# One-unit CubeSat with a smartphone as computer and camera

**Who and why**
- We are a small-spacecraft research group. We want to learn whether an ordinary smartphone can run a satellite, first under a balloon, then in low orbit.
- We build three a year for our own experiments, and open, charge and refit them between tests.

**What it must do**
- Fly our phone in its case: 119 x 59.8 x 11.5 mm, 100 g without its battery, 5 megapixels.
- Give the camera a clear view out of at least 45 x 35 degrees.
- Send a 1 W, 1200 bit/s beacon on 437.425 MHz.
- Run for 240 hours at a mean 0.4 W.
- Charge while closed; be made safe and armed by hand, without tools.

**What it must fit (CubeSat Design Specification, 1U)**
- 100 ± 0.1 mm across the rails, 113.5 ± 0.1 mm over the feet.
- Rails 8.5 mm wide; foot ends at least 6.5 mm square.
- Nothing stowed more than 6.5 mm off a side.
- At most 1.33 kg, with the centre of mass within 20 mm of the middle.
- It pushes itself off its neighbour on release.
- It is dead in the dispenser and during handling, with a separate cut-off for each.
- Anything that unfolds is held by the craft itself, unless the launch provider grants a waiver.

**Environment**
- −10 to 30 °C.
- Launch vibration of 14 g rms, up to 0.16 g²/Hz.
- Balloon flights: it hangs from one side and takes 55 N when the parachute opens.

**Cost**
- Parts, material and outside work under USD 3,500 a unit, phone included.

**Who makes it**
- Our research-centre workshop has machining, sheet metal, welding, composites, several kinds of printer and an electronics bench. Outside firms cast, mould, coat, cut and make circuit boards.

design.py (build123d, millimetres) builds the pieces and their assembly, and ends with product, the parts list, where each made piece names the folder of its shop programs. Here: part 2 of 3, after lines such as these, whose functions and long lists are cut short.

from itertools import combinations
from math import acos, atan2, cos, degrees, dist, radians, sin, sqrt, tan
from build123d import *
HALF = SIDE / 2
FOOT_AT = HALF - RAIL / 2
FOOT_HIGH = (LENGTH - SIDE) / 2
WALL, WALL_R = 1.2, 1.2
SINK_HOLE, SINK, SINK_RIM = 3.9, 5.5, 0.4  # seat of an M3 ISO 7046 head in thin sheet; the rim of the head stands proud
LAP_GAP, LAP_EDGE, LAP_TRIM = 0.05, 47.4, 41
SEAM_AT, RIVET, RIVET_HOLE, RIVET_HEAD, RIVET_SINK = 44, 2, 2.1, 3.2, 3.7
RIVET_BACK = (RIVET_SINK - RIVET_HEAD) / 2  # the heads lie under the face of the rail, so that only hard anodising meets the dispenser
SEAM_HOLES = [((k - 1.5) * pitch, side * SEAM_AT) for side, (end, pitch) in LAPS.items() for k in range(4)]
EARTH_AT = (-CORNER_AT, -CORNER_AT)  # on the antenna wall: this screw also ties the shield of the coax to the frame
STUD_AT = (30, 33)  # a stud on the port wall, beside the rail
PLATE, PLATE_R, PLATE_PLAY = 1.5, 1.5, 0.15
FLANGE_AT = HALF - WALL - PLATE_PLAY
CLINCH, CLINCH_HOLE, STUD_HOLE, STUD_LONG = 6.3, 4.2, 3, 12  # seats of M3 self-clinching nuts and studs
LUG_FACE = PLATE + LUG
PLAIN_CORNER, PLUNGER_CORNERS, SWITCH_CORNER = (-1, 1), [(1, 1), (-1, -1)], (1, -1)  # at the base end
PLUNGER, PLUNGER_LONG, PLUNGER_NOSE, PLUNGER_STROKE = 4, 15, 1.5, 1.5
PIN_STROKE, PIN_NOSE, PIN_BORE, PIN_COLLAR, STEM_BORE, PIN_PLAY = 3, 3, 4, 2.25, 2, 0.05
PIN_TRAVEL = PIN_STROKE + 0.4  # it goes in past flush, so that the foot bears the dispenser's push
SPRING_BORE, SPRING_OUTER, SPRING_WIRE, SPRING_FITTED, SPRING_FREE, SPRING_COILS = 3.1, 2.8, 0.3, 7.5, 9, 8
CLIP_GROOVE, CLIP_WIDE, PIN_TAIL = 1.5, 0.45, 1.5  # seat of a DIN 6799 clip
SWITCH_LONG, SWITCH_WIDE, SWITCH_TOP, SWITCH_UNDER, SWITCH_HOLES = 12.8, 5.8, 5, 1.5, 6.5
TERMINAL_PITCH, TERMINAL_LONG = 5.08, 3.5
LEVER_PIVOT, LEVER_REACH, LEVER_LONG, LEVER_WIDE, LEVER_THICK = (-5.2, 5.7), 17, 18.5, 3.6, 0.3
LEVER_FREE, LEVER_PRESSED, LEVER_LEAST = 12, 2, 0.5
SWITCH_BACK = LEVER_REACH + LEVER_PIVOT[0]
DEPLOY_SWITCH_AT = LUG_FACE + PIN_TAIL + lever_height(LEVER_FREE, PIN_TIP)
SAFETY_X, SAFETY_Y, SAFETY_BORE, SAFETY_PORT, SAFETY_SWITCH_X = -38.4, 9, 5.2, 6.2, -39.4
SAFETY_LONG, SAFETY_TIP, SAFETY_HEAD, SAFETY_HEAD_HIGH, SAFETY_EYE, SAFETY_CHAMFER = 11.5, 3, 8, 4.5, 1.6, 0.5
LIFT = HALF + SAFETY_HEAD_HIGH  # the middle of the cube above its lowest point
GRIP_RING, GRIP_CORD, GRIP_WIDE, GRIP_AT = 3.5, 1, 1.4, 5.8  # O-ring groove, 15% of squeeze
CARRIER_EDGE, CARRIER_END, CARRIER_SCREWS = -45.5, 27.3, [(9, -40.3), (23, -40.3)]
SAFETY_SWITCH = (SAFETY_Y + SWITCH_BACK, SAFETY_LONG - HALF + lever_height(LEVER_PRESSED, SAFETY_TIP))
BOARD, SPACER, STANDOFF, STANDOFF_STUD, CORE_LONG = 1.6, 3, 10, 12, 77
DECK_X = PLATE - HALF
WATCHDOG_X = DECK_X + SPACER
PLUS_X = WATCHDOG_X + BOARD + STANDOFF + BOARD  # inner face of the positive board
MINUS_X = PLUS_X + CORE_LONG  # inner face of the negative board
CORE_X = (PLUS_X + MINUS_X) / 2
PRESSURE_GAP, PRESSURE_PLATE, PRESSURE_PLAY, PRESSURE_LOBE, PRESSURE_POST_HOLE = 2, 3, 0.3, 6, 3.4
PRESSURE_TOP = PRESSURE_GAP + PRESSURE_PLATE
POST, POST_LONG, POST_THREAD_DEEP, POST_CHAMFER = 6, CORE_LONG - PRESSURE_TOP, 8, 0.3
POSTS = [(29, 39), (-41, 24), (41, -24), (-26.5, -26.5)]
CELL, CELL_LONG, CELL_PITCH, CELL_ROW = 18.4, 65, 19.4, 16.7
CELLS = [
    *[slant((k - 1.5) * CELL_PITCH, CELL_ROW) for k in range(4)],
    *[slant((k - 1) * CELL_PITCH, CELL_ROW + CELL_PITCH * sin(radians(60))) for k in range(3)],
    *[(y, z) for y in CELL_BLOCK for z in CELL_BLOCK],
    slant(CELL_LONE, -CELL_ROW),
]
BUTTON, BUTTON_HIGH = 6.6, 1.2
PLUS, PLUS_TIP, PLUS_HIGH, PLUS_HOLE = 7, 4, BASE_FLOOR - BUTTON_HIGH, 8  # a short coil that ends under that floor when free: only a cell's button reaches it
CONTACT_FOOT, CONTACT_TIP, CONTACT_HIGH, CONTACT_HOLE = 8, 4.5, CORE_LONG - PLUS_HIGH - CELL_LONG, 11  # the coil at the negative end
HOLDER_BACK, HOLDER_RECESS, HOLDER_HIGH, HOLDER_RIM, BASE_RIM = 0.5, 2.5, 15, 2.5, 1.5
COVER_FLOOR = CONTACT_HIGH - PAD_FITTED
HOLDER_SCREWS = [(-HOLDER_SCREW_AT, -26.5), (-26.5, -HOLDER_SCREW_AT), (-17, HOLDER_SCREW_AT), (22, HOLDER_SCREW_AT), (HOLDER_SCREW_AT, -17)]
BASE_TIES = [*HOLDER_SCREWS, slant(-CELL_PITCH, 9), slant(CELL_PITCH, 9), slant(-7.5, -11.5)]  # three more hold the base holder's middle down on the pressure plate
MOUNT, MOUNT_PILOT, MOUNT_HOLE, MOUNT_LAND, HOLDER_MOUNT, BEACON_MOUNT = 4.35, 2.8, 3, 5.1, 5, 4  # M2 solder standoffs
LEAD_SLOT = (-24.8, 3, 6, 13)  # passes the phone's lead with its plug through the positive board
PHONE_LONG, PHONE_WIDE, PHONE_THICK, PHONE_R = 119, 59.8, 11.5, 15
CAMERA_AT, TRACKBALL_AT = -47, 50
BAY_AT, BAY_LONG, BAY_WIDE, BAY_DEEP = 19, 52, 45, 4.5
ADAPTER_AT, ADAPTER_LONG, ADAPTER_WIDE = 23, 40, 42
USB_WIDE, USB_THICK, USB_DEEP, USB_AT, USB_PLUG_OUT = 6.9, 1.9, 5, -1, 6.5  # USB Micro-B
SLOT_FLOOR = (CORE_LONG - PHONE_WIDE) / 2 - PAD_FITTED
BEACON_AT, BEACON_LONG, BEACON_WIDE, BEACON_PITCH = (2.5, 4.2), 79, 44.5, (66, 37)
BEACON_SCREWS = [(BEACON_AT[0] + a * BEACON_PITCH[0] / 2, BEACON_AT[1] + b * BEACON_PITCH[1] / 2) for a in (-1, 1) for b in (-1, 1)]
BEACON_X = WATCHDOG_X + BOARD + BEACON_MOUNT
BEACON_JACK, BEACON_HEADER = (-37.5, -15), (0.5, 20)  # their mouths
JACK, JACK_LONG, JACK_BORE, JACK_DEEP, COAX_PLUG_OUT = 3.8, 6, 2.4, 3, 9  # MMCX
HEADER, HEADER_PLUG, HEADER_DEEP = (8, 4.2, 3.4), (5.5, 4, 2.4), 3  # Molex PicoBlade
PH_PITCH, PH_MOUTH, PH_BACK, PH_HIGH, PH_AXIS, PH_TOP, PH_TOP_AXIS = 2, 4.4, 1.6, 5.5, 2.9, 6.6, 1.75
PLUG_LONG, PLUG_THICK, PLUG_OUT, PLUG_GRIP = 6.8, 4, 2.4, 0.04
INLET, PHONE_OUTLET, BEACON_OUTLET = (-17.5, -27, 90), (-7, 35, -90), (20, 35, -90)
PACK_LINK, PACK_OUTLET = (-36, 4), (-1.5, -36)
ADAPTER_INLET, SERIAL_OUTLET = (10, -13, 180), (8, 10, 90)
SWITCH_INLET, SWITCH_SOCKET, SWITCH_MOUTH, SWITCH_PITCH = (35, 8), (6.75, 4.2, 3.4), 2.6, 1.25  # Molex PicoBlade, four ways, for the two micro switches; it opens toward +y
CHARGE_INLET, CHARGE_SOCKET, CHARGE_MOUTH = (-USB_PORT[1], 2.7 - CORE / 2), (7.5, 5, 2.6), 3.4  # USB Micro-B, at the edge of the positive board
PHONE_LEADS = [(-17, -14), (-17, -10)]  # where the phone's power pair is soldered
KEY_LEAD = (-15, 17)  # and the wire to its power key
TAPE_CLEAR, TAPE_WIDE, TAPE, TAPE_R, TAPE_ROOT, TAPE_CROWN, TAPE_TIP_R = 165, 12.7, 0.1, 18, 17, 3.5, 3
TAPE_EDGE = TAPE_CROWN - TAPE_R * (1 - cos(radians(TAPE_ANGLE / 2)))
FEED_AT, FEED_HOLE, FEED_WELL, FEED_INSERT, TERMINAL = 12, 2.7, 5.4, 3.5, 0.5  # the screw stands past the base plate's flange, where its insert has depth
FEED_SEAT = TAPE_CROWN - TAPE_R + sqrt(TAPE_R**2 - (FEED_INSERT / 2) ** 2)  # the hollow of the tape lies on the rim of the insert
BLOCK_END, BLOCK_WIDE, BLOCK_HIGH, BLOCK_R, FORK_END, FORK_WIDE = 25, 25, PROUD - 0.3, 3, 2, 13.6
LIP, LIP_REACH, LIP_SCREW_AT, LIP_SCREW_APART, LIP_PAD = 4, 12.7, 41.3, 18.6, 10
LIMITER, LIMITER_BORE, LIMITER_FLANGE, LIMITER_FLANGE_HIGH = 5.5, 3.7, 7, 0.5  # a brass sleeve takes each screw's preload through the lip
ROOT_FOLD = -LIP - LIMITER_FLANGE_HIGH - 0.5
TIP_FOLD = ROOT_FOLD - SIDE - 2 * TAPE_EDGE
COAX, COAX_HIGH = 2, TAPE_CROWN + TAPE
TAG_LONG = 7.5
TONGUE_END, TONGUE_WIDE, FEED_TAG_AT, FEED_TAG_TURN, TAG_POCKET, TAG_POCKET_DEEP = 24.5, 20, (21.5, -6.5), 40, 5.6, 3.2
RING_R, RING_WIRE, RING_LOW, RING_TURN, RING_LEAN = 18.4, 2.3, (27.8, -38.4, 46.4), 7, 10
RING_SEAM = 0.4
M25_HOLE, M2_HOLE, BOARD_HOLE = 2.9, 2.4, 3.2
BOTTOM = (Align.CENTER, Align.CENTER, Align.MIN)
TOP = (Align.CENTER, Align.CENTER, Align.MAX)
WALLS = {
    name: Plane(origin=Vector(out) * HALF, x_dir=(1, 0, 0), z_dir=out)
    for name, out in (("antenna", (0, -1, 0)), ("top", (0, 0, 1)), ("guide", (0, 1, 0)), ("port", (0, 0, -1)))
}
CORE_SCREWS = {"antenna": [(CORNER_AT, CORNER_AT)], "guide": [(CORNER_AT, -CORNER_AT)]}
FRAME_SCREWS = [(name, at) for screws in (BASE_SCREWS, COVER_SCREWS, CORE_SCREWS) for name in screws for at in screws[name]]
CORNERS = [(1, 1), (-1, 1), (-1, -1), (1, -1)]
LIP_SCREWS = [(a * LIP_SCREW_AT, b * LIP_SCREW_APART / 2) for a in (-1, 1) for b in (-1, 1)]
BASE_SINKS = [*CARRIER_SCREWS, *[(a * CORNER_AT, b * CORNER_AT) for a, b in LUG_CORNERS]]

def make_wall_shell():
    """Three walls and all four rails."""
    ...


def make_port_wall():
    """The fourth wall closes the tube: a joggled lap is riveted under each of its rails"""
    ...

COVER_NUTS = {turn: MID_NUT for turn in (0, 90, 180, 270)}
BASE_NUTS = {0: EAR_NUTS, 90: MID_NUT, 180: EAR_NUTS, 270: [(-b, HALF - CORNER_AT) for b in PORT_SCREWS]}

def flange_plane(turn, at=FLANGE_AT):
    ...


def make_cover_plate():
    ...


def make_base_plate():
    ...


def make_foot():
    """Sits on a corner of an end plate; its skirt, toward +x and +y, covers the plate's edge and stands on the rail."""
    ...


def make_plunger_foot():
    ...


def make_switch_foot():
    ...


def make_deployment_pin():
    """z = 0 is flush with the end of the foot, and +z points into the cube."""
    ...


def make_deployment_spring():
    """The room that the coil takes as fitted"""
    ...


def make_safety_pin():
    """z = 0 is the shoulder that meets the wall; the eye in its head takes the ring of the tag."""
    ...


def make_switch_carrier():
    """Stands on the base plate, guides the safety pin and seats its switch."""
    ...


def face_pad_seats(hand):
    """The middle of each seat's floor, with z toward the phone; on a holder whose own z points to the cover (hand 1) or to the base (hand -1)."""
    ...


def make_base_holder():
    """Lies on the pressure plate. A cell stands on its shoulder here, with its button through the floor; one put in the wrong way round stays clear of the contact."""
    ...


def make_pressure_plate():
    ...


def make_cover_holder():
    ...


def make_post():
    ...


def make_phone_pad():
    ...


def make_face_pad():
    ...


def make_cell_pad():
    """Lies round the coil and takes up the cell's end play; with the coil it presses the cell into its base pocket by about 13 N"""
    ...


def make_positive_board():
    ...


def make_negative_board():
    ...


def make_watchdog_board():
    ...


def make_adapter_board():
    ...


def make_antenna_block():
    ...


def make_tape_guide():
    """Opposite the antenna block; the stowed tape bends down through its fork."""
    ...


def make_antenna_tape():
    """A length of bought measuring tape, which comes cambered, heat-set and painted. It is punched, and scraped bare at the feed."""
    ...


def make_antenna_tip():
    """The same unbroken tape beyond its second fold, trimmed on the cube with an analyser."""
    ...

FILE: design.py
# ---------------------------------------------------------------- bought units
def make_phone():
    """x toward the trackball end, z out of the back; the battery and its cover are taken out."""
    with BuildPart() as phone:
        with BuildSketch():
            RectangleRounded(PHONE_LONG, PHONE_WIDE, PHONE_R)
        extrude(amount=PHONE_THICK / 2, both=True)
        fillet(phone.edges().group_by(Axis.Z)[-1], 5)
        fillet(phone.edges().group_by(Axis.Z)[0], 2)
        with Locations((BAY_AT, 0, PHONE_THICK / 2)):
            Box(BAY_LONG, BAY_WIDE, BAY_DEEP, align=TOP, mode=Mode.SUBTRACT)
        with Locations((BAY_AT - BAY_LONG / 2, -12, PHONE_THICK / 2 - BAY_DEEP)):  # battery contacts
            Box(2, 10, 3, align=(Align.MIN, Align.CENTER, Align.MIN))
        with Locations((CAMERA_AT, 0, PHONE_THICK / 2)):
            Cone(6.5, 5.5, 0.8, align=BOTTOM)
            with Locations((0, 0, 0.8)):
                Hole(3, 0.6)
            with Locations((0, 12), (0, -12)):  # flash and speaker
                Hole(2, 0.4)
        with Locations((-5, 0, -PHONE_THICK / 2)):  # screen
            Box(81, 48.5, 0.2, align=BOTTOM, mode=Mode.SUBTRACT)
        with Locations((TRACKBALL_AT, 0, 2.2 - PHONE_THICK / 2)):
            Sphere(3.2)
        with Locations((PHONE_LONG / 2, 0, USB_AT)):  # micro USB socket
            Box(2 * USB_DEEP, USB_WIDE, USB_THICK - PLUG_GRIP, mode=Mode.SUBTRACT)
    return phone.part


def make_usb_plug():
    """A bare solder plug: a moulded grip has no room in the corner of the tube. The wires leave sideways, and epoxy covers the joints."""
    with BuildPart() as plug:
        Box(USB_DEEP, USB_WIDE, USB_THICK, align=(Align.MAX, Align.CENTER, Align.CENTER))
        Box(USB_PLUG_OUT, 7.6, 2.4, align=(Align.MIN, Align.CENTER, Align.CENTER))
        chamfer(plug.edges().filter_by(Axis.Y).group_by(Axis.X)[-1], 0.6)
    return plug.part


def make_charge_socket():
    """Opens toward -y; its four legs through the board are left off"""
    with BuildPart() as socket:
        with Locations((0, -CHARGE_MOUTH, CHARGE_SOCKET[2] / 2)):
            Box(*CHARGE_SOCKET, align=(Align.CENTER, Align.MIN, Align.CENTER))
            Box(USB_WIDE, 4, USB_THICK, align=(Align.CENTER, Align.MIN, Align.CENTER), mode=Mode.SUBTRACT)
    return socket.part


def make_beacon():
    with BuildPart() as beacon:
        with BuildSketch():
            RectangleRounded(BEACON_LONG, BEACON_WIDE, 1.5)
            with GridLocations(*BEACON_PITCH, 2, 2):
                Circle(M2_HOLE / 2, mode=Mode.SUBTRACT)
        extrude(amount=BOARD)
        with Locations((0, 0, BOARD)):
            with Locations((-6, -4)):  # shield over the transmitter
                Box(36, 26, 3, align=BOTTOM)
            with Locations((24, 0)):  # modem
                Box(10, 10, 1.2, align=BOTTOM)
            with Locations(Pos(*BEACON_JACK, JACK / 2) * Rot(90, 0, 0)):
                Box(JACK, JACK, JACK_LONG, align=TOP)
                Hole((JACK_BORE - PLUG_GRIP) / 2, JACK_DEEP)
            with Locations((*BEACON_HEADER, HEADER[2] / 2)):
                Box(*HEADER, align=(Align.CENTER, Align.MAX, Align.CENTER))
                Box(HEADER_PLUG[0], 2 * HEADER_DEEP, HEADER_PLUG[2] - PLUG_GRIP, mode=Mode.SUBTRACT)
    return beacon.part


def make_coax_plug():
    """z = 0 is the jack's mouth; the coax leaves the ferrule toward +z."""
    with BuildPart() as plug:
        Cylinder(JACK_BORE / 2, JACK_DEEP, align=TOP)
        chamfer(plug.edges().sort_by(Axis.Z)[0], 0.3)
        Cylinder(3.4 / 2, 5, align=BOTTOM)
        Cylinder(2.8 / 2, COAX_PLUG_OUT, align=BOTTOM)
    return plug.part


def make_small_plug():
    """y = 0 is the header's mouth; the wires leave toward +y."""
    with BuildPart() as plug:
        with Locations((0, -HEADER_DEEP)):
            Box(*HEADER_PLUG, align=(Align.CENTER, Align.MIN, Align.CENTER))
    return plug.part


def make_switch_socket():
    """Opens toward +y."""
    with BuildPart() as socket:
        with Locations((0, SWITCH_MOUTH)):
            Box(*SWITCH_SOCKET, align=(Align.CENTER, Align.MAX, Align.MIN))
            with Locations((0, 0, SWITCH_SOCKET[2] / 2)):
                Box(HEADER_PLUG[0], 2 * HEADER_DEEP, HEADER_PLUG[2] - PLUG_GRIP, mode=Mode.SUBTRACT)
        with Locations((0, 0.8)):  # solder tabs
            Box(SWITCH_SOCKET[0] + 3.4, 2.8, 0.3, align=BOTTOM)
        with Locations((0, SWITCH_MOUTH - SWITCH_SOCKET[1])):
            with GridLocations(SWITCH_PITCH, 1, 4, 1):
                Box(0.3, 1, 0.3, align=(Align.CENTER, Align.MAX, Align.MIN))
    return socket.part


def make_cell():
    with BuildPart() as cell:
        Cylinder(CELL / 2, CELL_LONG - BUTTON_HIGH, align=BOTTOM)
        chamfer(cell.edges().filter_by(GeomType.CIRCLE), 0.4)
        Cylinder(BUTTON / 2, CELL_LONG, align=BOTTOM)
    return cell.part


def make_cell_contact(foot, tip, high):
    with BuildPart() as contact:
        Cone(foot / 2, tip / 2, high, align=BOTTOM)
        Cone(foot / 2 - 0.6, tip / 2 - 0.6, high - 0.6, align=BOTTOM, mode=Mode.SUBTRACT)
        Cylinder(foot / 2, 0.4, align=BOTTOM)
    return contact.part


def make_switch_case():
    with BuildPart() as case:
        with Locations((0, 0, -SWITCH_UNDER)):
            Box(SWITCH_LONG, SWITCH_WIDE, SWITCH_TOP + SWITCH_UNDER, align=BOTTOM)
            with GridLocations(TERMINAL_PITCH, 1, 3, 1):
                Box(1.6, 0.5, TERMINAL_LONG, align=TOP)
        with Locations((LEVER_PIVOT[0], 0, SWITCH_TOP)):
            Box(2.4, SWITCH_WIDE, 1.6, align=BOTTOM)
            Box(2.4, LEVER_WIDE + 0.1, 1.6, align=BOTTOM, mode=Mode.SUBTRACT)
        with Locations(Pos(LEVER_PIVOT[0], 0, LEVER_PIVOT[1]) * Rot(90, 0, 0)):
            Hole(0.45)
        with Locations(*[Pos(way * SWITCH_HOLES / 2, 0, 0) * Rot(90, 0, 0) for way in (-1, 1)]):
            Hole(2.2 / 2)
    return case.part


def make_switch_lever():
    with BuildPart() as lever:
        Box(LEVER_LONG, LEVER_WIDE, LEVER_THICK, align=(Align.MIN, Align.CENTER, Align.CENTER))
        Cylinder(0.42, SWITCH_WIDE, rotation=(90, 0, 0))
    return lever.part


def make_plunger_case():
    with BuildPart() as case:
        Cylinder(PLUNGER / 2, PLUNGER_LONG, align=BOTTOM)
        Cylinder(PLUNGER_NOSE / 2 + 0.02, 1, align=BOTTOM, mode=Mode.SUBTRACT)
        with Locations((0, 0, 1)):
            Cylinder(1.22, 3 + PLUNGER_STROKE, align=BOTTOM, mode=Mode.SUBTRACT)
        with BuildSketch(Plane.XY.offset(PLUNGER_LONG)):
            RegularPolygon(0.75, 6, major_radius=False)
        extrude(amount=-2, mode=Mode.SUBTRACT)
    return case.part


def make_plunger_nose():
    with BuildPart() as nose:
        with Locations((0, 0, 1)):
            Cylinder(PLUNGER_NOSE / 2, PLUNGER_STROKE + 1, align=TOP)
            fillet(nose.edges().sort_by(Axis.Z)[0], 0.6)
            Cylinder(1.2, 3, align=BOTTOM)
    return nose.part


def plug_wide(ways):
    return ways * PH_PITCH + 1.8


def make_side_socket(ways):
    with BuildPart() as socket:
        with Locations((0, -PH_MOUTH)):
            Box(plug_wide(ways) + 2.1, PH_MOUTH + PH_BACK, PH_HIGH, align=(Align.CENTER, Align.MIN, Align.MIN))
            with Locations((0, 0, PH_AXIS)):
                Box(plug_wide(ways), PLUG_LONG - PLUG_OUT, PLUG_THICK - PLUG_GRIP, align=(Align.CENTER, Align.MIN, Align.CENTER), mode=Mode.SUBTRACT)
        with Locations((0, PH_BACK)):
            with GridLocations(PH_PITCH, 1, ways, 1):
                Box(0.5, 2.6, 0.4, align=(Align.CENTER, Align.MIN, Align.MIN))
    return socket.part


def make_top_socket(ways):
    with BuildPart() as socket:
        with Locations((0, PH_TOP_AXIS)):
            Box(plug_wide(ways) + 2.1, 5, PH_TOP, align=BOTTOM)
            with Locations((0, 0, PH_TOP)):
                Box(plug_wide(ways), PLUG_THICK - PLUG_GRIP, PLUG_LONG - PLUG_OUT, align=TOP, mode=Mode.SUBTRACT)
        with GridLocations(PH_PITCH, 1, ways, 1):
            Box(0.5, 2.6, 0.4, align=(Align.CENTER, Align.MAX, Align.MIN))
    return socket.part


def make_plug(ways):
    """z = 0 is the socket's mouth; the wires leave toward +z."""
    with BuildPart() as plug:
        with Locations((0, 0, PLUG_OUT)):
            Box(plug_wide(ways), PLUG_THICK, PLUG_LONG, align=TOP)
            Box(plug_wide(ways) + 1.2, PLUG_THICK, 1, align=TOP)
    return plug.part


def make_feed_lug():
    with BuildPart() as lug:
        with BuildSketch():
            Circle(2.5)
            Rectangle(11, 2.4, align=(Align.MIN, Align.CENTER))
            Circle(FEED_HOLE / 2, mode=Mode.SUBTRACT)
        extrude(amount=TERMINAL)
        with Locations(Pos(6, 0, COAX_HIGH - TAPE_CROWN - TAPE) * Rot(0, 90, 0)):
            Cylinder(1.05, 5, align=BOTTOM)
    return lug.part


def make_solder_tag(d):
    with BuildPart() as tag:
        with BuildSketch():
            Circle((d + 2.6) / 2)
            Rectangle(TAG_LONG, 2.6, align=(Align.MIN, Align.CENTER))
            Circle((d + 0.2) / 2, mode=Mode.SUBTRACT)
            with Locations((TAG_LONG - 1.5, 0)):
                Circle(1.4 / 2, mode=Mode.SUBTRACT)
        extrude(amount=TERMINAL)
    return tag.part


def make_ring():
    """Its two turns of half-round wire are drawn closed, with the seam between them"""
    with BuildPart() as ring:
        with BuildSketch():
            with Locations((RING_R, 0)):
                Circle(RING_WIRE / 2)
                with GridLocations(RING_WIRE, 1, 2, 1):
                    Rectangle(RING_SEAM, RING_SEAM, rotation=45, mode=Mode.SUBTRACT)
        revolve(axis=Axis.Y)
    return ring.part


# ---------------------------------------------------------------- standard parts
def make_flat_screw(length):
    """ISO 7046 M3; z = 0 is where the cone meets the rim of the head."""
    with BuildPart() as screw:
        Cylinder(3 / 2, length - SINK_RIM, align=TOP)
        chamfer(screw.edges().sort_by(Axis.Z)[0], 0.3)
        Cone(3 / 2, SINK / 2, (SINK - 3) / 2, align=TOP)
        Cylinder(SINK / 2, SINK_RIM, align=BOTTOM)
        with BuildSketch(Plane.XY.offset(SINK_RIM)):
            Rectangle(3, 0.7)
            Rectangle(0.7, 3)
        extrude(amount=-1.4, mode=Mode.SUBTRACT)
    return screw.part


def make_button_screw(d, length):
    head, high, key = {2.5: (4.7, 1.4, 1.5), 3: (5.7, 1.65, 2)}[d]
    with BuildPart() as screw:
        with BuildSketch(Plane.XZ):
            with BuildLine():
                Polyline((0.4 * head / 2 + 0.3, high), (0, high), (0, -length), (d / 2 - 0.3, -length), (d / 2, 0.3 - length), (d / 2, 0), (head / 2, 0), (head / 2, 0.25))
                RadiusArc((head / 2, 0.25), (0.4 * head / 2 + 0.3, high), -0.6 * head)
            make_face()
        revolve(axis=Axis.Z)
        with BuildSketch(Plane.XY.offset(high)):
            RegularPolygon(key / 2, 6, major_radius=False)
        extrude(amount=-0.6 * high, mode=Mode.SUBTRACT)
    return screw.part


def make_cap_screw(length):
    """ISO 4762 M2."""
    with BuildPart() as screw:
        Cylinder(2 / 2, length, align=TOP)
        Cylinder(3.8 / 2, 2, align=BOTTOM)
        chamfer(screw.edges().sort_by(Axis.Z)[-1], 0.15)
        with BuildSketch(Plane.XY.offset(2)):
            RegularPolygon(1.5 / 2, 6, major_radius=False)
        extrude(amount=-1.1, mode=Mode.SUBTRACT)
    return screw.part


def make_pan_screw(length):
    """ISO 7045 M2."""
    with BuildPart() as screw:
        with BuildSketch(Plane.XZ):
            with BuildLine():
                Polyline((1.2, 1.6), (0, 1.6), (0, -length), (0.75, -length), (1, 0.25 - length), (1, 0), (2, 0), (2, 0.7))
                RadiusArc((2, 0.7), (1.2, 1.6), -1.2)
            make_face()
        revolve(axis=Axis.Z)
        with BuildSketch(Plane.XY.offset(1.6)):
            Rectangle(2, 0.5)
            Rectangle(0.5, 2)
        extrude(amount=-1, mode=Mode.SUBTRACT)
    return screw.part


def make_limiter():
    """z = 0 is the underside of its flange."""
    with BuildPart() as limiter:
        Cylinder(LIMITER / 2, LIP, align=TOP)
        Cylinder(LIMITER_FLANGE / 2, LIMITER_FLANGE_HIGH, align=BOTTOM)
        Hole(LIMITER_BORE / 2)
    return limiter.part


def make_stud_nut():
    with BuildPart() as nut:
        with BuildSketch():
            RegularPolygon(4 / 2, 6, major_radius=False)
            Circle(2 / 2, mode=Mode.SUBTRACT)
        extrude(amount=1.6)
    return nut.part


def make_seam_rivet():
    """As set; z = 0 is the top of its head."""
    grip = 2 * WALL + LAP_GAP - RIVET_BACK
    with BuildPart() as rivet:
        Cylinder(RIVET / 2, grip, align=TOP)
        Cone(RIVET / 2, RIVET_HEAD / 2, (RIVET_HEAD - RIVET) / 2, align=TOP)
        with Locations((0, 0, -grip)):
            Cylinder(0.75 * RIVET, 0.35 * RIVET, align=TOP)
    return rivet.part


def make_clinch_nut():
    with BuildPart() as nut:
        Cylinder(CLINCH / 2, 1.5, align=BOTTOM)
        Cylinder(CLINCH_HOLE / 2, 0.9, align=TOP)
        Hole(3 / 2)
    return nut.part


def make_clinch_stud():
    """z = 0 is the outer face of the plate; its head sinks flush into the sheet and is not drawn"""
    with BuildPart() as stud:
        Cylinder(STUD_HOLE / 2, STUD_LONG, align=BOTTOM)
        chamfer(stud.edges().sort_by(Axis.Z)[-1], 0.35)
    return stud.part


def make_insert(d):
    with BuildPart() as insert:
        Cylinder((d + 1) / 2, 4, align=TOP)
        Hole(d / 2)
    return insert.part


def make_solder_standoff(high):
    with BuildPart() as standoff:
        Cylinder(MOUNT / 2, high, align=BOTTOM)
        Cylinder(MOUNT_PILOT / 2, 1.4, align=TOP)
        Hole(2 / 2)
    return standoff.part


def make_stack_standoff():
    with BuildPart() as standoff:
        with BuildSketch():
            RegularPolygon(5 / 2, 6, major_radius=False)
        extrude(amount=STANDOFF)
        Cylinder(3 / 2, STANDOFF + STANDOFF_STUD, align=BOTTOM)
        Cylinder(3 / 2, 6.5, align=BOTTOM, mode=Mode.SUBTRACT)
    return standoff.part


def make_spacer(d, high):
    with BuildPart() as spacer:
        Cylinder(d / 2, high, align=BOTTOM)
        Hole(BOARD_HOLE / 2)
    return spacer.part


def make_clip():
    with BuildPart() as clip:
        with BuildSketch():
            Circle(4 / 2)
            Circle(CLIP_GROOVE / 2, mode=Mode.SUBTRACT)
            Rectangle(4, 1.28, align=(Align.MIN, Align.CENTER), mode=Mode.SUBTRACT)
        extrude(amount=0.4)
    return clip.part


def make_grip_ring():
    with BuildPart() as ring:
        Torus((GRIP_RING + GRIP_CORD) / 2, GRIP_CORD / 2)
    return ring.part


# ---------------------------------------------------------------- places
HOME = Pos(0, 0, LIFT)


def fore(x, y=0, z=0, turn=0):
    """A place whose z points to the cover end."""
    return HOME * Plane((x, y, z), (0, 1, 0), (1, 0, 0)).location * Rot(0, 0, turn)


def aft(x, y=0, z=0, turn=0):
    """A place whose z points to the base end."""
    return HOME * Plane((x, y, z), (0, -1, 0), (-1, 0, 0)).location * Rot(0, 0, turn)


def on_wall(name, a, b, out=0):
    return HOME * WALLS[name].location * Pos(a, b, out)


def in_corner(corner):
    """The place of a lugged foot."""
    return fore(-HALF, corner[0] * FOOT_AT, corner[1] * FOOT_AT, degrees(atan2(corner[1], corner[0])))


def lever_at(switch, angle):
    return switch * Pos(LEVER_PIVOT[0], 0, LEVER_PIVOT[1]) * Rot(0, -angle, 0)


def spot(place, x=0, y=0, z=0):
    return [round(v, 3) for v in (place * Pos(x, y, z)).position]


def way(place, x=0, y=0, z=1):
    return [round(v, 5) for v in ((place * Pos(x, y, z)).position - place.position).normalized()]


def copies(name, *numbers):
    return [f"{name}-{n}" for n in numbers]


def put(names, towards=None, travel=20, **more):
    return {"put": [names] if isinstance(names, str) else names, **({"from": towards, "travel": travel} if towards else {}), **more}


def past_lobe(name, corner):
    """A foot with a lug is lowered beside the lobe of the flange, then pushed into its corner."""
    return {"put": [name], "path": [[0, 0, 1.3 * corner[1]], [35, 0, 0]]}


def thread(d, start, end, male=False):
    return {"male": male, "d": d, "pitch": {2: 0.4, 3: 0.5, 4: 0.7}[d], "from": [0, 0, start], "to": [0, 0, end]}


def via(place, at, heading, body="frame"):
    return [body, spot(place, *at), way(place, *heading)]


def lead(d, colour, *through):
    return {"d": d, "finish": colour, "through": list(through)}


def pairs(name, numbers, other, how):
    return [[f"{name}-{n}", other, how] for n in numbers]


if __name__ == "__main__":
    FLIP = Rot(180, 0, 0)
    base_at, cover_at = fore(-HALF), aft(HALF)
    flange_nuts = [plate * flange_plane(turn).location * Pos(*at, -PLATE) * FLIP for plate, nuts in ((base_at, BASE_NUTS), (cover_at, COVER_NUTS)) for turn in nuts for at in nuts[turn]]
    plain_feet = [*[fore(HALF, a * FOOT_AT, b * FOOT_AT, 90 * k) for k, (a, b) in enumerate(CORNERS)], aft(-HALF, PLAIN_CORNER[0] * FOOT_AT, PLAIN_CORNER[1] * FOOT_AT)]
    plungers = [in_corner(corner) * Pos(0, 0, -FOOT_HIGH) for corner in PLUNGER_CORNERS]
    switch_foot_at = in_corner(SWITCH_CORNER)
    deploy_switch = switch_foot_at * Pos(-SWITCH_BACK, 0, DEPLOY_SWITCH_AT) * FLIP
    safety_switch = HOME * Plane((SAFETY_SWITCH_X, *SAFETY_SWITCH), (0, -1, 0), (0, 0, -1)).location
    switch_screws = [switch * Pos(k * SWITCH_HOLES / 2, -SWITCH_WIDE / 2, 0) * Rot(90, 0, 0) for switch in (deploy_switch, safety_switch) for k in (-1, 1)]
    safety_at = HOME * Pos(SAFETY_X, SAFETY_Y, -HALF)
    phone_at = HOME * Plane((CORE_X, 0, 0), (0, -1, 1), (0, -1, -1)).location
    adapter_at = phone_at * Pos(ADAPTER_AT, 0, PHONE_THICK / 2 - BAY_DEEP)
    beacon_at = fore(BEACON_X, *BEACON_AT)
    block_at, guide_at = on_wall("antenna", -HALF, 0), on_wall("guide", -HALF, 0)
    earth_at, feed_tag_at = on_wall("antenna", *EARTH_AT) * Rot(0, 0, 45), block_at * Pos(*FEED_TAG_AT) * Rot(0, 0, FEED_TAG_TURN)
    coax_plug_at, beacon_plug_at = beacon_at * Pos(*BEACON_JACK, BOARD + JACK / 2) * Rot(90, 0, 0), beacon_at * Pos(*BEACON_HEADER, BOARD + HEADER[2] / 2)
    switch_socket_at = aft(PLUS_X - BOARD, *SWITCH_INLET, 90)
    switch_plug_at = switch_socket_at * Pos(0, SWITCH_MOUTH, SWITCH_SOCKET[2] / 2)
    usb_at = phone_at * Pos(PHONE_LONG / 2, 0, USB_AT)
    ring_foot = HOME * Pos(RING_LOW) * Rot(0, 0, RING_TURN) * Rot(RING_LEAN, 0, 0)
    sockets = {
        "inlet": fore(WATCHDOG_X + BOARD, *INLET), "beacon": fore(WATCHDOG_X + BOARD, *BEACON_OUTLET), "pack": aft(PLUS_X - BOARD, *PACK_OUTLET, 180),
        "serial": adapter_at * Pos(*SERIAL_OUTLET[:2], BOARD) * Rot(0, 0, SERIAL_OUTLET[2]),
        "phone": fore(WATCHDOG_X + BOARD, *PHONE_OUTLET), "adapter": adapter_at * Pos(*ADAPTER_INLET[:2], BOARD) * Rot(0, 0, ADAPTER_INLET[2]),
    }
    links = {"plus": fore(PLUS_X, *PACK_LINK), "minus": aft(MINUS_X, *PACK_LINK)}
    plugs = {**{name: at * Pos(0, -PH_MOUTH, PH_AXIS) * Rot(90, 0, 0) for name, at in sockets.items()}, **{name: at * Pos(0, PH_TOP_AXIS, PH_TOP) for name, at in links.items()}}

    def switch_wire(k):
        """The four wires of the switches leave their plug side by side, and run along the guide wall under the positive board."""
        return [via(switch_plug_at, ((k - 1.5) * SWITCH_PITCH, HEADER_PLUG[1] - HEADER_DEEP, 0), Y),
                via(HOME, (-35.4, 41.6 + 1.2 * k, 2), DOWN), via(HOME, (-35.4, 38.6 + 1.2 * k, -12), (0, -0.4, -1)), via(HOME, (-35.4, 33.4 + 1.1 * k, -20.5), (0, -0.7, -1))]

    three_ways, four_ways, six_ways = ["beacon", "serial"], ["phone", "adapter"], ["inlet", "pack"]

    foot, plunger_foot, post, pad, face_pad, cell = make_foot(), make_plunger_foot(), make_post(), make_phone_pad(), make_face_pad(), make_cell()
    plus_contact, contact = make_cell_contact(PLUS, PLUS_TIP, PLUS_HIGH), make_cell_contact(CONTACT_FOOT, CONTACT_TIP, CONTACT_HIGH)
    cell_pad, stud_screw, stud_nut, limiter, small_plug = make_cell_pad(), make_cap_screw(4), make_stud_nut(), make_limiter(), make_small_plug()
    frame_screw, clinch_stud, clinch_nut, rivet = make_flat_screw(6), make_clinch_stud(), make_clinch_nut(), make_seam_rivet()
    short_screw, m3_screw, small_screw, switch_screw, long_screw = make_button_screw(2.5, 5), make_button_screw(3, 8), make_cap_screw(5), make_cap_screw(10), make_pan_screw(16)
    plunger_case, plunger_nose, switch_case, switch_lever = make_plunger_case(), make_plunger_nose(), make_switch_case(), make_switch_lever()
    holder_standoff, beacon_standoff, plate_standoff = [make_solder_standoff(high) for high in (HOLDER_MOUNT, BEACON_MOUNT, PRESSURE_GAP)]
    stack_standoff, spacer, plate_spacer = make_stack_standoff(), make_spacer(5, SPACER), make_spacer(POST, PRESSURE_GAP)
    insert_m2, insert_m3, top_socket = make_insert(2), make_insert(3), make_top_socket(4)
    socket_3, socket_4, socket_6, plug_3, plug_4, plug_6 = [make(ways) for make in (make_side_socket, make_plug) for ways in (3, 4, 6)]

    assembly = Compound(children=[
        HOME * make_wall_shell(),  # Wall shell-1
        HOME * make_port_wall(),  # Port wall-1
        *[on_wall("port", *at, -RIVET_BACK) * rivet for at in SEAM_HOLES],  # Seam rivet

        *[at * Pos(0, 0, -WALL) * FLIP * stud_screw for at in (on_wall("port", *STUD_AT), feed_tag_at)],  # Stud screw
        *[at * stud_nut for at in (on_wall("port", *STUD_AT), feed_tag_at * Pos(0, 0, TERMINAL))],  # Stud nut
        base_at * make_base_plate(),  # Base plate-1
        cover_at * make_cover_plate(),  # Cover plate-1
        *[at * clinch_nut for at in flange_nuts],  # Clinch nut
        *[fore(DECK_X, *at) * clinch_nut for at in LIP_SCREWS],  # Clinch nut
        *[on_wall(name, *at) * frame_screw for name, at in FRAME_SCREWS],  # Frame screw
        *[aft(-HALF, *at) * frame_screw for at in BASE_SINKS],  # Frame screw
        *[at * foot for at in plain_feet],  # Foot
        *[at * Pos(0, 0, -PLATE) * FLIP * short_screw for at in plain_feet],  # Short screw
        *[in_corner(corner) * plunger_foot for corner in PLUNGER_CORNERS],  # Plunger foot
        *[at * plunger_case for at in plungers],  # Plunger case
        *[at * plunger_nose for at in plungers],  # Plunger nose
        switch_foot_at * make_switch_foot(),  # Switch foot-1
        switch_foot_at * Pos(0, 0, -FOOT_HIGH) * make_deployment_pin(),  # Deployment pin-1
        switch_foot_at * Pos(0, 0, PIN_COLLAR - FOOT_HIGH) * make_deployment_spring(),  # Deployment spring-1
        switch_foot_at * Pos(0, 0, LUG_FACE) * Rot(0, 0, 180) * make_clip(),  # Pin clip-1
        *[at * switch_case for at in (deploy_switch, safety_switch)],  # Micro switch
        *[at * switch_lever for at in (lever_at(deploy_switch, LEVER_FREE), lever_at(safety_switch, LEVER_PRESSED))],  # Switch lever
        *[at * switch_screw for at in switch_screws],  # Switch screw
        fore(DECK_X) * make_switch_carrier(),  # Switch carrier-1
        *[at * Pos(0, 0, -SWITCH_WIDE) * insert_m2 for at in switch_screws[2:]],  # M2 insert
        *[aft(DECK_X, *at) * insert_m3 for at in CARRIER_SCREWS],  # M3 insert
        *[on_wall(name, *at[0], FLANGE_AT - HALF) * insert_m3 for name, at in CORE_SCREWS.items()],  # M3 insert
        safety_at * make_safety_pin(),  # Safety pin-1
        safety_at * Pos(0, 0, GRIP_AT) * make_grip_ring(),  # Grip ring-1
        *[fore(-HALF, *at) * clinch_stud for at in POSTS],  # Clinch stud
        *[fore(DECK_X, *at) * spacer for at in POSTS],  # Spacer
        fore(WATCHDOG_X) * make_watchdog_board(),  # Watchdog board-1
        *[fore(WATCHDOG_X + BOARD, *at) * beacon_standoff for at in BEACON_SCREWS],  # Beacon standoff
        beacon_at * make_beacon(),  # Beacon radio-1
        *[fore(BEACON_X + BOARD, *at) * small_screw for at in BEACON_SCREWS],  # Beacon screw
        *[fore(WATCHDOG_X + BOARD, *at) * stack_standoff for at in POSTS],  # Stack standoff
        fore(PLUS_X - BOARD) * make_positive_board(),  # Positive board-1
        aft(MINUS_X + BOARD) * make_negative_board(),  # Negative board-1
        *[fore(PLUS_X, *at) * plus_contact for at in CELLS],  # Plus contact
        *[aft(MINUS_X, *at) * contact for at in CELLS],  # Cell contact spring
        *[aft(MINUS_X, *at) * holder_standoff for at in HOLDER_SCREWS],  # Holder standoff
        *[fore(PLUS_X, *at) * plate_standoff for at in BASE_TIES],  # Plate standoff
        *[fore(PLUS_X, *at) * plate_spacer for at in POSTS],  # Plate spacer
        fore(PLUS_X + PRESSURE_GAP) * make_pressure_plate(),  # Pressure plate-1
        fore(PLUS_X) * make_base_holder(),  # Base holder-1
        aft(MINUS_X) * make_cover_holder(),  # Cover holder-1
        *[fore(PLUS_X + HOLDER_HIGH, *at) * long_screw for at in BASE_TIES],  # Red holder screw
        *[aft(MINUS_X - HOLDER_HIGH, *at) * long_screw for at in HOLDER_SCREWS],  # Blue holder screw
        *[fore(PLUS_X + PRESSURE_TOP, *at) * post for at in POSTS],  # Post
        *[fore(MINUS_X + BOARD, *at) * m3_screw for at in POSTS],  # Button screw
        *[aft(MINUS_X - CONTACT_HIGH, *at) * cell for at in CELLS],  # Cell
        *[aft(MINUS_X - COVER_FLOOR, *at) * cell_pad for at in CELLS],  # Cell pad
        phone_at * make_phone(),  # Phone-1
        *[at * pad for at in (fore(PLUS_X + SLOT_FLOOR, turn=-45), aft(MINUS_X - SLOT_FLOOR, turn=45))],  # Phone pad
        *[at * seat * face_pad for at, hand in ((fore(PLUS_X), 1), (aft(MINUS_X), -1)) for seat in face_pad_seats(hand)],  # Face pad
        adapter_at * make_adapter_board(),  # Adapter board-1
        usb_at * make_usb_plug(),  # USB plug-1
        *[sockets[name] * socket_3 for name in three_ways],  # Three-way socket
        *[sockets[name] * socket_4 for name in four_ways],  # Four-way socket
        *[sockets[name] * socket_6 for name in six_ways],  # Six-way socket
        *[at * top_socket for at in links.values()],  # Link socket
        aft(PLUS_X - BOARD, *CHARGE_INLET) * make_charge_socket(),  # Charge socket-1
        *[plugs[name] * plug_3 for name in three_ways],  # Three-way plug
        *[plugs[name] * plug_4 for name in (*four_ways, *links)],  # Four-way plug
        *[plugs[name] * plug_6 for name in six_ways],  # Six-way plug
        coax_plug_at * make_coax_plug(),  # Coax plug-1
        beacon_plug_at * small_plug,  # Beacon plug-1
        switch_socket_at * make_switch_socket(),  # Switch socket-1
        switch_plug_at * small_plug,  # Switch plug-1
        block_at * make_antenna_block(),  # Antenna block-1
        guide_at * make_tape_guide(),  # Tape guide-1
        *[aft(-HALF - LIP, *at) * limiter for at in LIP_SCREWS],  # Lip sleeve
        *[aft(-HALF - LIP - LIMITER_FLANGE_HIGH, *at) * m3_screw for at in LIP_SCREWS],  # Button screw
        block_at * Pos(FEED_AT, 0, FEED_SEAT) * make_insert(2.5),  # Feed insert-1
        block_at * make_antenna_tape(),  # Antenna tape-1
        block_at * make_antenna_tip(),  # Antenna tip-1
        block_at * Pos(FEED_AT, 0, TAPE_CROWN + TAPE) * make_feed_lug(),  # Feed lug-1
        block_at * Pos(FEED_AT, 0, TAPE_CROWN + TAPE + TERMINAL) * short_screw,  # Short screw
        feed_tag_at * make_solder_tag(2),  # Feed tag-1
        earth_at * make_solder_tag(3),  # Earth tag-1
        earth_at * Pos(0, 0, TERMINAL) * make_button_screw(3, 6),  # Earth screw-1
        ring_foot * Pos(0, 0, RING_R) * make_ring(),  # Ring-1
    ])

    X, Y, Z = [1, 0, 0], [0, 1, 0], [0, 0, 1]
    BACK, FRONT, DOWN = [-1, 0, 0], [0, -1, 0], [0, 0, -1]
    SHEET, BAR, FOOT_LOOK = "aluminium 5052-H32", "aluminium 6061-T6", "#5c5148 hard anodised aluminium"
    SWITCH, PLUNGER_NAME = "subminiature micro switch SPDT with hinge lever, gold-clad contacts, 2 A 30 V", "stainless spring plunger M4x15 with locking patch, 1.5 mm stroke, 2 to 7 N"
    TAPE_NAME = f"steel measuring tape {TAPE_WIDE} x {TAPE}, heat-set camber R{TAPE_R}, one length of {TAPE_ROOT + TAPE_CLEAR}"
    product = {
        "name": "PhoneSat 1.0 CubeSat",
        "yearly": 3,
        "pieces": {
            "Wall shell": {"folder": "wall_shell", "material": SHEET, "finish": "#9c9ca2 anodised aluminium"},  # only the rails are anodised, the faces stay bare
            "Port wall": {"folder": "port_wall", "material": SHEET, "finish": "aluminium"},
            "Base plate": {"folder": "base_plate", "material": SHEET, "finish": "aluminium"},
            "Cover plate": {"folder": "cover_plate", "material": SHEET, "finish": "aluminium"},
            "Foot": {"folder": "foot", "material": BAR, "finish": FOOT_LOOK},
            "Plunger foot": {"folder": "plunger_foot", "material": BAR, "finish": FOOT_LOOK},
            "Switch foot": {"folder": "switch_foot", "material": BAR, "finish": FOOT_LOOK},
            "Deployment pin": {"folder": "deployment_pin", "material": "stainless steel 303", "finish": "stainless steel"},
            "Deployment spring": {"folder": "deployment_spring", "material": "stainless steel 304", "finish": "stainless steel"},
            "Safety pin": {"folder": "safety_pin", "material": "stainless steel 303", "finish": "stainless steel"},
            "Switch carrier": {"folder": "switch_carrier", "material": "PA12", "finish": "#e8e6dc plastic"},
            "Base holder": {"folder": "base_holder", "material": "PA12", "finish": "#e8e6dc plastic"},
            "Cover holder": {"folder": "cover_holder", "material": "PA12", "finish": "#e8e6dc plastic"},
            "Pressure plate": {"folder": "pressure_plate", "material": BAR, "finish": FOOT_LOOK},
            "Post": {"folder": "post", "material": BAR, "finish": "aluminium"},
            "Phone pad": {"folder": "phone_pad", "material": "foam", "finish": "grey rubber"},
            "Face pad": {"folder": "face_pad", "material": "rubber EPDM", "finish": "black rubber"},
            "Cell pad": {"folder": "cell_pad", "material": "foam", "finish": "grey rubber"},
            "Watchdog board": {"folder": "watchdog_board", "material": "FR4", "finish": "#a01818 plastic"},
            "Positive board": {"folder": "positive_board", "material": "FR4", "finish": "#1c4660 plastic"},
            "Negative board": {"folder": "negative_board", "material": "FR4", "finish": "#1c4660 plastic"},
            "Adapter board": {"folder": "adapter_board", "material": "FR4", "finish": "#1d4a33 plastic"},
            "Antenna block": {"folder": "antenna_block", "material": "PA12", "finish": "#e8e6dc plastic"},
            "Tape guide": {"folder": "tape_guide", "material": "PA12", "finish": "black plastic"},
            **{name: {"bought": TAPE_NAME, "material": "spring steel", "finish": "#c9a21c paint", "flexible": True} for name in ("Antenna tape", "Antenna tip")},
            "Phone": {"bought": "Nexus One smartphone without battery: 1 GHz, 5 megapixel camera, accelerometer, magnetometer, 3.7 V 0.8 A", "material": "ABS", "finish": "#35332f plastic", "grams": 100},
            "Beacon radio": {"bought": "UHF beacon transmitter 437.425 MHz, 1200 bit/s AFSK, 1 W, 5 V 0.65 A, MMCX jack, PicoBlade header", "material": "FR4", "finish": "#1d5a33 plastic", "grams": 25},
            "Cell": {"bought": "CELL 18650", "finish": "#b8921e plastic", "grams": 46},
            "Cell contact spring": {"bought": "conical battery contact spring, nickel-plated, 10 mm free, 2 N/mm, 3 A", "material": "spring steel", "finish": "nickel", "grams": 0.3},
            "Plus contact": {"bought": "conical battery contact spring, nickel-plated, 5.7 mm free, 5 N/mm, 3 A", "material": "spring steel", "finish": "nickel", "grams": 0.2},
            "Micro switch": {"bought": SWITCH, "material": "PBT-GF30", "finish": "black plastic", "grams": 0.5},
            "Switch lever": {"bought": SWITCH, "material": "stainless steel 304", "finish": "stainless steel", "grams": 0.1},
            "Plunger case": {"bought": PLUNGER_NAME, "material": "stainless steel 303", "finish": "stainless steel", "grams": 0.9, "threads": [thread(4, 0, PLUNGER_LONG, True)]},
            "Plunger nose": {"bought": PLUNGER_NAME, "material": "stainless steel 303", "finish": "stainless steel", "grams": 0.1},
            "Ring": {"bought": "split ring 39 mm, two turns", "material": "spring steel", "finish": "nickel", "grams": 3.7},
            "Three-way socket": {"bought": "JST S3B-PH-SM4-TB socket, 2 A", "material": "PA6", "finish": "#ded6bc plastic", "grams": 0.4},
            "Four-way socket": {"bought": "JST S4B-PH-SM4-TB socket, 2 A", "material": "PA6", "finish": "#ded6bc plastic", "grams": 0.5},
            "Six-way socket": {"bought": "JST S6B-PH-SM4-TB socket, 2 A", "material": "PA6", "finish": "#ded6bc plastic", "grams": 0.7},
            "Charge socket": {"bought": "USB Micro-B socket Molex 105017, 5 V 1.8 A", "material": "stainless steel 304", "finish": "stainless steel", "grams": 0.3},
            "Link socket": {"bought": "JST B4B-PH-SM4-TB socket, 2 A", "material": "PA6", "finish": "#ded6bc plastic", "grams": 0.5},
            "Three-way plug": {"bought": "JST PHR-3 keyed plug, 2 A", "material": "PA6", "finish": "white plastic", "grams": 0.2},
            "Four-way plug": {"bought": "JST PHR-4 keyed plug, 2 A", "material": "PA6", "finish": "white plastic", "grams": 0.3},
            "Six-way plug": {"bought": "JST PHR-6 keyed plug, 2 A", "material": "PA6", "finish": "white plastic", "grams": 0.4},
            "Beacon plug": {"bought": "Molex PicoBlade 51021 keyed plug, three ways, 1 A", "material": "PA6", "finish": "white plastic", "grams": 0.1},
            "Switch socket": {"bought": "Molex PicoBlade 53261-0471 socket, four ways, 1 A", "material": "PA6", "finish": "#ded6bc plastic", "grams": 0.2},
            "Switch plug": {"bought": "Molex PicoBlade 51021 keyed plug, four ways, 1 A", "material": "PA6", "finish": "white plastic", "grams": 0.1},
            "Coax plug": {"bought": "MMCX crimp plug, straight, 50 ohm, for RG178", "material": "brass C360", "finish": "gold", "grams": 0.5},
            "USB plug": {"bought": "USB Micro-B solder plug, bare", "material": "stainless steel 304", "finish": "stainless steel", "grams": 0.4},
            "Feed lug": {"bought": "ring terminal M2.5, tinned", "material": "copper", "finish": "tin", "grams": 0.3},
            "Earth tag": {"bought": "solder tag M3, tinned", "material": "brass C260", "finish": "tin", "grams": 0.1},
            "Feed tag": {"bought": "solder tag M2, tinned", "material": "brass C260", "finish": "tin", "grams": 0.1},
            "Earth screw": {"bought": "ISO7380 M3x6 with thread lock", "finish": "stainless steel"},
            "Frame screw": {"bought": "ISO 7046 countersunk screw M3x6, A2, thread lock", "material": "stainless steel 304", "finish": "stainless steel", "threads": [thread(3, -1.25, SINK_RIM - 6, True)]},
            "Seam rivet": {"bought": "solid rivet 2x5, reduced countersunk head 3.2, 90 degrees", "material": SHEET, "finish": "aluminium", "set": True},
            "Stud screw": {"bought": "ISO4762 M2x4 with thread lock", "finish": "blackened steel"},
            "Stud nut": {"bought": "ISO4032 M2", "finish": "blackened steel"},
            "Short screw": {"bought": "ISO7380 M2.5x5 with thread lock", "finish": "stainless steel"},
            "Button screw": {"bought": "ISO7380 M3x8 with thread lock", "finish": "stainless steel"},
            "Red holder screw": {"bought": "ISO7045 M2x16 with thread lock", "finish": "#a8202c paint"},
            "Blue holder screw": {"bought": "ISO7045 M2x16 with thread lock", "finish": "#1470a8 paint"},
            "Beacon screw": {"bought": "ISO4762 M2x5 with thread lock", "finish": "blackened steel"},
            "Switch screw": {"bought": "ISO4762 M2x10 with thread lock", "finish": "stainless steel"},
            "Clinch nut": {"bought": "CLINCH M3", "finish": "stainless steel"},
            "Clinch stud": {"bought": "STUD M3x12", "finish": "stainless steel"},
            "M2 insert": {"bought": "INSERT M2x4"},
            "M3 insert": {"bought": "INSERT M3x4"},
            "Feed insert": {"bought": "INSERT M2.5x4"},
            "Lip sleeve": {"bought": "flanged compression limiter for M3, knurled, 5.5 x 3.7 x 4.5", "material": "brass C360", "finish": "brass"},
            "Pin clip": {"bought": "DIN6799 1.5"},
            "Grip ring": {"bought": "ORING 3.5x1"},
            "Spacer": {"bought": "round spacer 5 x 3.2 x 3", "material": BAR, "finish": "aluminium"},
            "Plate spacer": {"bought": "round spacer 6 x 3.2 x 2", "material": BAR, "finish": "aluminium"},
            "Stack standoff": {"bought": "hexagon standoff M3x10, male and female, stud 12 long, thread lock", "material": "brass C360", "finish": "nickel", "threads": [thread(3, 0, 6.5), thread(3, STANDOFF, STANDOFF + STANDOFF_STUD, True)]},
            "Holder standoff": {"bought": "solder standoff M2x5, tinned", "material": "brass C360", "finish": "tin", "threads": [thread(2, HOLDER_MOUNT, -1.4)]},
            "Plate standoff": {"bought": "solder standoff M2x2, tinned", "material": "brass C360", "finish": "tin", "threads": [thread(2, PRESSURE_GAP, -1.4)]},
            "Beacon standoff": {"bought": "solder standoff M2x4, tinned", "material": "brass C360", "finish": "tin", "threads": [thread(2, BEACON_MOUNT, -1.4)]},
        },
        "bodies": {
            "frame": ["Wall shell-1"], "ring": ["Ring-1"], "antenna": ["Antenna tape-1"], "antenna tip": ["Antenna tip-1"], "plunger 1": ["Plunger nose-1"], "plunger 2": ["Plunger nose-2"],
            "deployment pin": ["Deployment pin-1", "Pin clip-1"], "deployment lever": ["Switch lever-1"],
            "safety pin": ["Safety pin-1", "Grip ring-1"], "safety lever": ["Switch lever-2"],
        },
        "joins": [
            *pairs("Seam rivet", range(1, 9), "Port wall-1", "stake"),
            # A nut is pressed until the sheet flows into its undercut; its knurl and undercut are not drawn
            *pairs("Clinch nut", (*range(1, 8), *range(12, 16)), "Base plate-1", "press"),
            *pairs("Clinch nut", range(8, 12), "Cover plate-1", "press"),
            *pairs("Clinch stud", range(1, 5), "Base plate-1", "press"),
            # The inserts and sleeves are knurled and are melted in, not pressed in cold
            *pairs("M2 insert", (1, 2), "Switch carrier-1", "press"),
            *pairs("M3 insert", (1, 2), "Switch carrier-1", "press"),
            *pairs("M3 insert", (3, 4), "Cover holder-1", "press"),
            ["Feed insert-1", "Antenna block-1", "press"],
            *pairs("Lip sleeve", (1, 2), "Antenna block-1", "press"),
            *pairs("Lip sleeve", (3, 4), "Tape guide-1", "press"),
            *pairs("Plus contact", range(1, 13), "Positive board-1", "solder"),
            *pairs("Cell contact spring", range(1, 13), "Negative board-1", "solder"),
            *pairs("Cell pad", range(1, 13), "Cover holder-1", "glue"),
            # Low-outgassing silicone beds each cell in its base pocket and the phone in its base slot, and cures once the core is drawn tight; pads grip the other ends, so the cover holder lifts off
            *pairs("Cell", range(1, 13), "Base holder-1", "glue"), ["Phone-1", "Base holder-1", "glue"],
            *pairs("Face pad", range(1, 6), "Base holder-1", "glue"),
            *pairs("Face pad", range(6, 11), "Cover holder-1", "glue"),
            *pairs("Plate standoff", range(1, 9), "Positive board-1", "solder"),
            *pairs("Holder standoff", range(1, 6), "Negative board-1", "solder"),
            *pairs("Beacon standoff", range(1, 5), "Watchdog board-1", "solder"),
            *[[name, "Watchdog board-1", "solder"] for name in ("Six-way socket-1", "Three-way socket-1", "Four-way socket-1")],
            *[[name, "Positive board-1", "solder"] for name in ("Six-way socket-2", "Link socket-1", "Charge socket-1", "Switch socket-1")],
            *[[name, "Adapter board-1", "solder"] for name in ("Three-way socket-2", "Four-way socket-2")],
            ["Link socket-2", "Negative board-1", "solder"],
            # Plugs are no press fits: they go in and out by hand, hold by their friction lock, and get a dab of silicone before flight
            *[[f"{ways}-way plug-{n}", f"{ways}-way socket-{n}", "press"] for ways in ("Three", "Four", "Six") for n in (1, 2)],
            *[[f"Four-way plug-{n + 2}", f"Link socket-{n}", "press"] for n in (1, 2)],
            ["USB plug-1", "Phone-1", "press"], ["Coax plug-1", "Beacon radio-1", "press"], ["Beacon plug-1", "Beacon radio-1", "press"], ["Switch plug-1", "Switch socket-1", "press"],
            ["Adapter board-1", "Phone-1", "glue"], ["Phone pad-1", "Base holder-1", "glue"], ["Phone pad-2", "Cover holder-1", "glue"],
        ],
        "joints": [
            {"name": "deployment pin", "type": "slide", "on": "frame", "moves": "deployment pin", "at": spot(switch_foot_at), "axis": X, "range": [0, PIN_TRAVEL]},
            {"name": "deployment lever", "type": "hinge", "on": "frame", "moves": "deployment lever", "at": spot(lever_at(deploy_switch, 0)), "axis": way(deploy_switch, 0, -1, 0),
             "range": [LEVER_LEAST - LEVER_FREE, 0]},
            {"name": "safety pin", "type": "slide", "on": "frame", "moves": "safety pin", "at": spot(safety_at), "axis": DOWN, "range": [0, 2 * SAFETY_LONG], "comes_out": True, "lifted": True,
             "holds_by": ["Grip ring-1", "Switch carrier-1"]},
            {"name": "safety lever", "type": "hinge", "on": "frame", "moves": "safety lever", "at": spot(lever_at(safety_switch, 0)), "axis": way(safety_switch, 0, -1, 0),
             "range": [LEVER_LEAST - LEVER_PRESSED, LEVER_FREE - LEVER_PRESSED]},
            *[{"name": f"plunger {n}", "type": "slide", "on": "frame", "moves": f"plunger {n}", "at": spot(at), "axis": X, "range": [0, PLUNGER_STROKE]} for n, at in enumerate(plungers, 1)],
            {"name": "ring", "type": "hinge", "on": "frame", "moves": "ring", "at": spot(ring_foot, z=3), "axis": way(ring_foot, 1, 0, 0), "slack": True},
            {"name": "antenna", "type": "hinge", "on": "frame", "moves": "antenna", "at": spot(block_at, ROOT_FOLD, 0, TAPE_EDGE), "axis": DOWN, "range": [-90, 90], "flexes": "Antenna tape-1"},
            {"name": "antenna tip", "type": "hinge", "on": "antenna", "moves": "antenna tip", "at": spot(block_at, TIP_FOLD, 0, TAPE_EDGE), "axis": DOWN, "range": [0, 90], "flexes": "Antenna tip-1"},
        ],
        "stops": [
            {"joint": "deployment pin", "at": 0, "between": ["Pin clip-1", "Switch foot-1"]},
            {"joint": "deployment pin", "at": PIN_TRAVEL, "between": ["Deployment pin-1", "Switch foot-1"]},
            {"joint": "safety pin", "at": 0, "between": ["Safety pin-1", "Port wall-1"]},
        ],
        "followers": [
            {"joint": "deployment lever", "between": ["Switch lever-1", "Deployment pin-1"], "toward": 1},
            {"joint": "safety lever", "between": ["Switch lever-2", "Safety pin-1"], "toward": 1},
        ],
        "springs": [{"copy": "Deployment spring-1", "from": ["deployment pin", spot(switch_foot_at, z=PIN_COLLAR - FOOT_HIGH)],
                     "to": ["frame", spot(switch_foot_at, z=PIN_COLLAR - FOOT_HIGH + SPRING_FITTED)]}],
        # Pack, 3.7 V, 2.2 A at the peak (2.6 A when it is down to 3.3 V): each cell > its fuse > main fuse > two transistors in series on the positive board > pack lead > watchdog inlet.
        #   The return runs inlet > pack lead > link lead > protection on the negative board > cells. Both ways have two contacts and two wires of 2 A each, or more; 0.12 ohm in all.
        #   Each transistor has its own gate, driver, switch and pair of wires from the switch socket: the first the safety switch (orange), the second the deployment switch (yellow).
        #   Both switches are normally closed, and a pin holds each open. A closed one passes 0.3 mA of plus to its driver, so a wire that breaks or touches the frame turns the pack off.
        # Phone rail, 4 V, 0.8 A: switched on the watchdog board (it ramps up in about 2 ms, with 0.8 A of inrush; so does the beacon's switch) > phone lead (1.3 A at most) > step-up converter on the adapter board > power pair > battery contacts.
        #   Whenever this rail comes up, the adapter board closes the phone's power key for 3 s through the white wire.
        # Beacon rail, 5 V, 0.65 A: step-up converter on the watchdog board > beacon lead. A buffer on this rail lifts the watchdog's 3 V data to the beacon's 5 V serial input.
        #   The beacon's output runs by the core of the coax to the feed lug;
        #   a short braid ties the shield to the feed tag, which makes the frame the antenna's other half, and another to the earth tag, where the coax enters the cube.
        # Logic rail, 3 V, 10 mA: watchdog and board temperature sensor. The pack's thermistor reaches it by link lead and pack lead,
        #   the phone's serial port by USB plug, serial lead and phone lead.
        # Charging, 5 V, 0.8 A: USB socket in the port face > charger on the positive board (4.2 V; a thermistor of its own stops it under 0 and over 45 C) > cells, ahead of the transistors.
        # Link, phone, beacon and serial leads are sleeved bundles of three or four wires, each drawn as one; ties and staking are not drawn
        "cables": [
            lead(COAX, "#c98a86 plastic", via(block_at, (FEED_AT + 11, 0, COAX_HIGH), X), via(HOME, (-19, -54.3, -0.5), (1, 0, -0.1)), via(HOME, (-5.5, -54.5, -13.5), DOWN),
                 via(HOME, (-21, -54.5, -27), BACK), via(HOME, (-29.5, -54, -27), (-1, 0.1, 0)), via(HOME, (-36.4, -46, -26.5), Y), via(HOME, (-36.4, -41.5, -26.4), Y),
                 via(coax_plug_at, (0, 0, COAX_PLUG_OUT), DOWN)),
            lead(1.2, "tin", via(feed_tag_at, (TAG_LONG - 0.5, 0, TERMINAL), (0.3, 0.2, 1)), via(block_at, (BLOCK_END + 2.2, -0.8, COAX_HIGH - 0.8), (0.1, 0.5, 1))),
            lead(1.2, "tin", via(earth_at, (TAG_LONG - 0.5, 0, TERMINAL), (0.4, 0, 1)), via(HOME, (-29.5, -53.8, -28), (0.2, -0.2, 1))),
            lead(3, "black plastic", via(plugs["plus"], (0, 0, PLUG_OUT), Z), via(HOME, (CORE_X, -42, -3), X), via(plugs["minus"], (0, 0, PLUG_OUT), DOWN)),
            lead(0.8, "orange plastic", *switch_wire(0), via(HOME, (-35.2, 24, -26.6), (-0.2, -1, 0)), via(HOME, (-37.2, 13.6, -26.6), (-1, -0.5, -0.3)), via(safety_switch, (TERMINAL_PITCH + 0.8, 0, -4), BACK)),
            lead(0.8, "orange plastic", *switch_wire(1), via(HOME, (-37.4, 30, -25.6), (-0.6, -1, -0.8)), via(safety_switch, (-TERMINAL_PITCH - 0.8, 0, -4), X)),
            lead(0.8, "yellow plastic", *switch_wire(3), via(deploy_switch, (-10.2, 0, 0), DOWN), via(deploy_switch, (-TERMINAL_PITCH - 0.8, 0, -4), X)),
            lead(0.8, "yellow plastic", *switch_wire(2), via(deploy_switch, (-9.4, 4.6, 0.5), (0.3, 0, -1)), via(deploy_switch, (-4, 4.6, -4), X), via(deploy_switch, (0.5, 4.6, -4), X),
                 via(deploy_switch, (TERMINAL_PITCH, 0.25, -4), FRONT)),
            # The six wires of the pack lead lie in a loop of slack beside the beacon
            *[lead(1.2, f"{colour} plastic", via(plugs["pack"], ((k + 0.5) * PH_PITCH, 0, PLUG_OUT), Z), via(HOME, (-35, 7 + k, -22 - 1.3 * k), Y), via(HOME, (-35, 17 + 1.5 * k, -22 - 1.3 * k), Y),
                   via(HOME, (-39, 21 + 1.5 * k, -22), (-1, 0, 0.55 * k)), via(HOME, (-43, 17 + 1.5 * k, -22 + 1.3 * k), FRONT), via(HOME, (-43, 8, -22 + 1.3 * k), FRONT),
                   via(plugs["inlet"], ((k + 0.5) * PH_PITCH, 0, PLUG_OUT), DOWN)) for k, colour in enumerate(("black", "white", "black", "black", "red", "red"), -3)],
            lead(2.4, "black plastic", via(plugs["phone"], (0, 0, PLUG_OUT), Z), via(HOME, (-36.4, LEAD_SLOT[0], 25), DOWN), via(HOME, (-36.4, LEAD_SLOT[0], 9), DOWN),
                 via(HOME, (-27.5, LEAD_SLOT[0], 0.5), X), via(phone_at, (31.5, 4, 10.5), (0.3, -1, -0.25)), via(plugs["adapter"], (0, 0, PLUG_OUT), DOWN)),
            lead(1.8, "black plastic", via(plugs["beacon"], (0, 0, PLUG_OUT), Z), via(HOME, (-36.8, 3, 28), (0.1, 0, -1)), via(beacon_plug_at, (0, HEADER_PLUG[1] - HEADER_DEEP, 0), FRONT)),
            lead(1.6, "black plastic", via(plugs["serial"], (0, 0, PLUG_OUT), Z), via(phone_at, (46, 12, 7.1), (1, 0.4, 0)), via(phone_at, (58.5, 17, 5.6), (1, 0, -0.7)),
                 via(phone_at, (63, 10.5, -0.3), (0.2, -1, -0.3)), via(usb_at, (USB_PLUG_OUT - 2, 3.8, 0), FRONT)),
            *[lead(1.2, colour, via(adapter_at, (x, y, BOARD), Z), via(adapter_at, (x - 6, y, 8), BACK), via(phone_at, (BAY_AT - BAY_LONG / 2 + 1, y, PHONE_THICK / 2 - BAY_DEEP + 3), DOWN))
              for (x, y), colour in zip(PHONE_LEADS, ("red plastic", "black plastic"))],
            lead(0.8, "white plastic", via(adapter_at, (*KEY_LEAD, BOARD), Z), via(phone_at, (1, KEY_LEAD[1], 6.8), BACK), via(phone_at, (-48, KEY_LEAD[1], 6.4), BACK),
                 via(phone_at, (-57.6, 14.5, 5.2), (-1, -0.5, -0.8)), via(phone_at, (-60.4, 11.5, 1.5), (0, -0.3, -1)), via(phone_at, (-PHONE_LONG / 2 - 0.1, 11, -0.5), (0.6, 0, -1))),
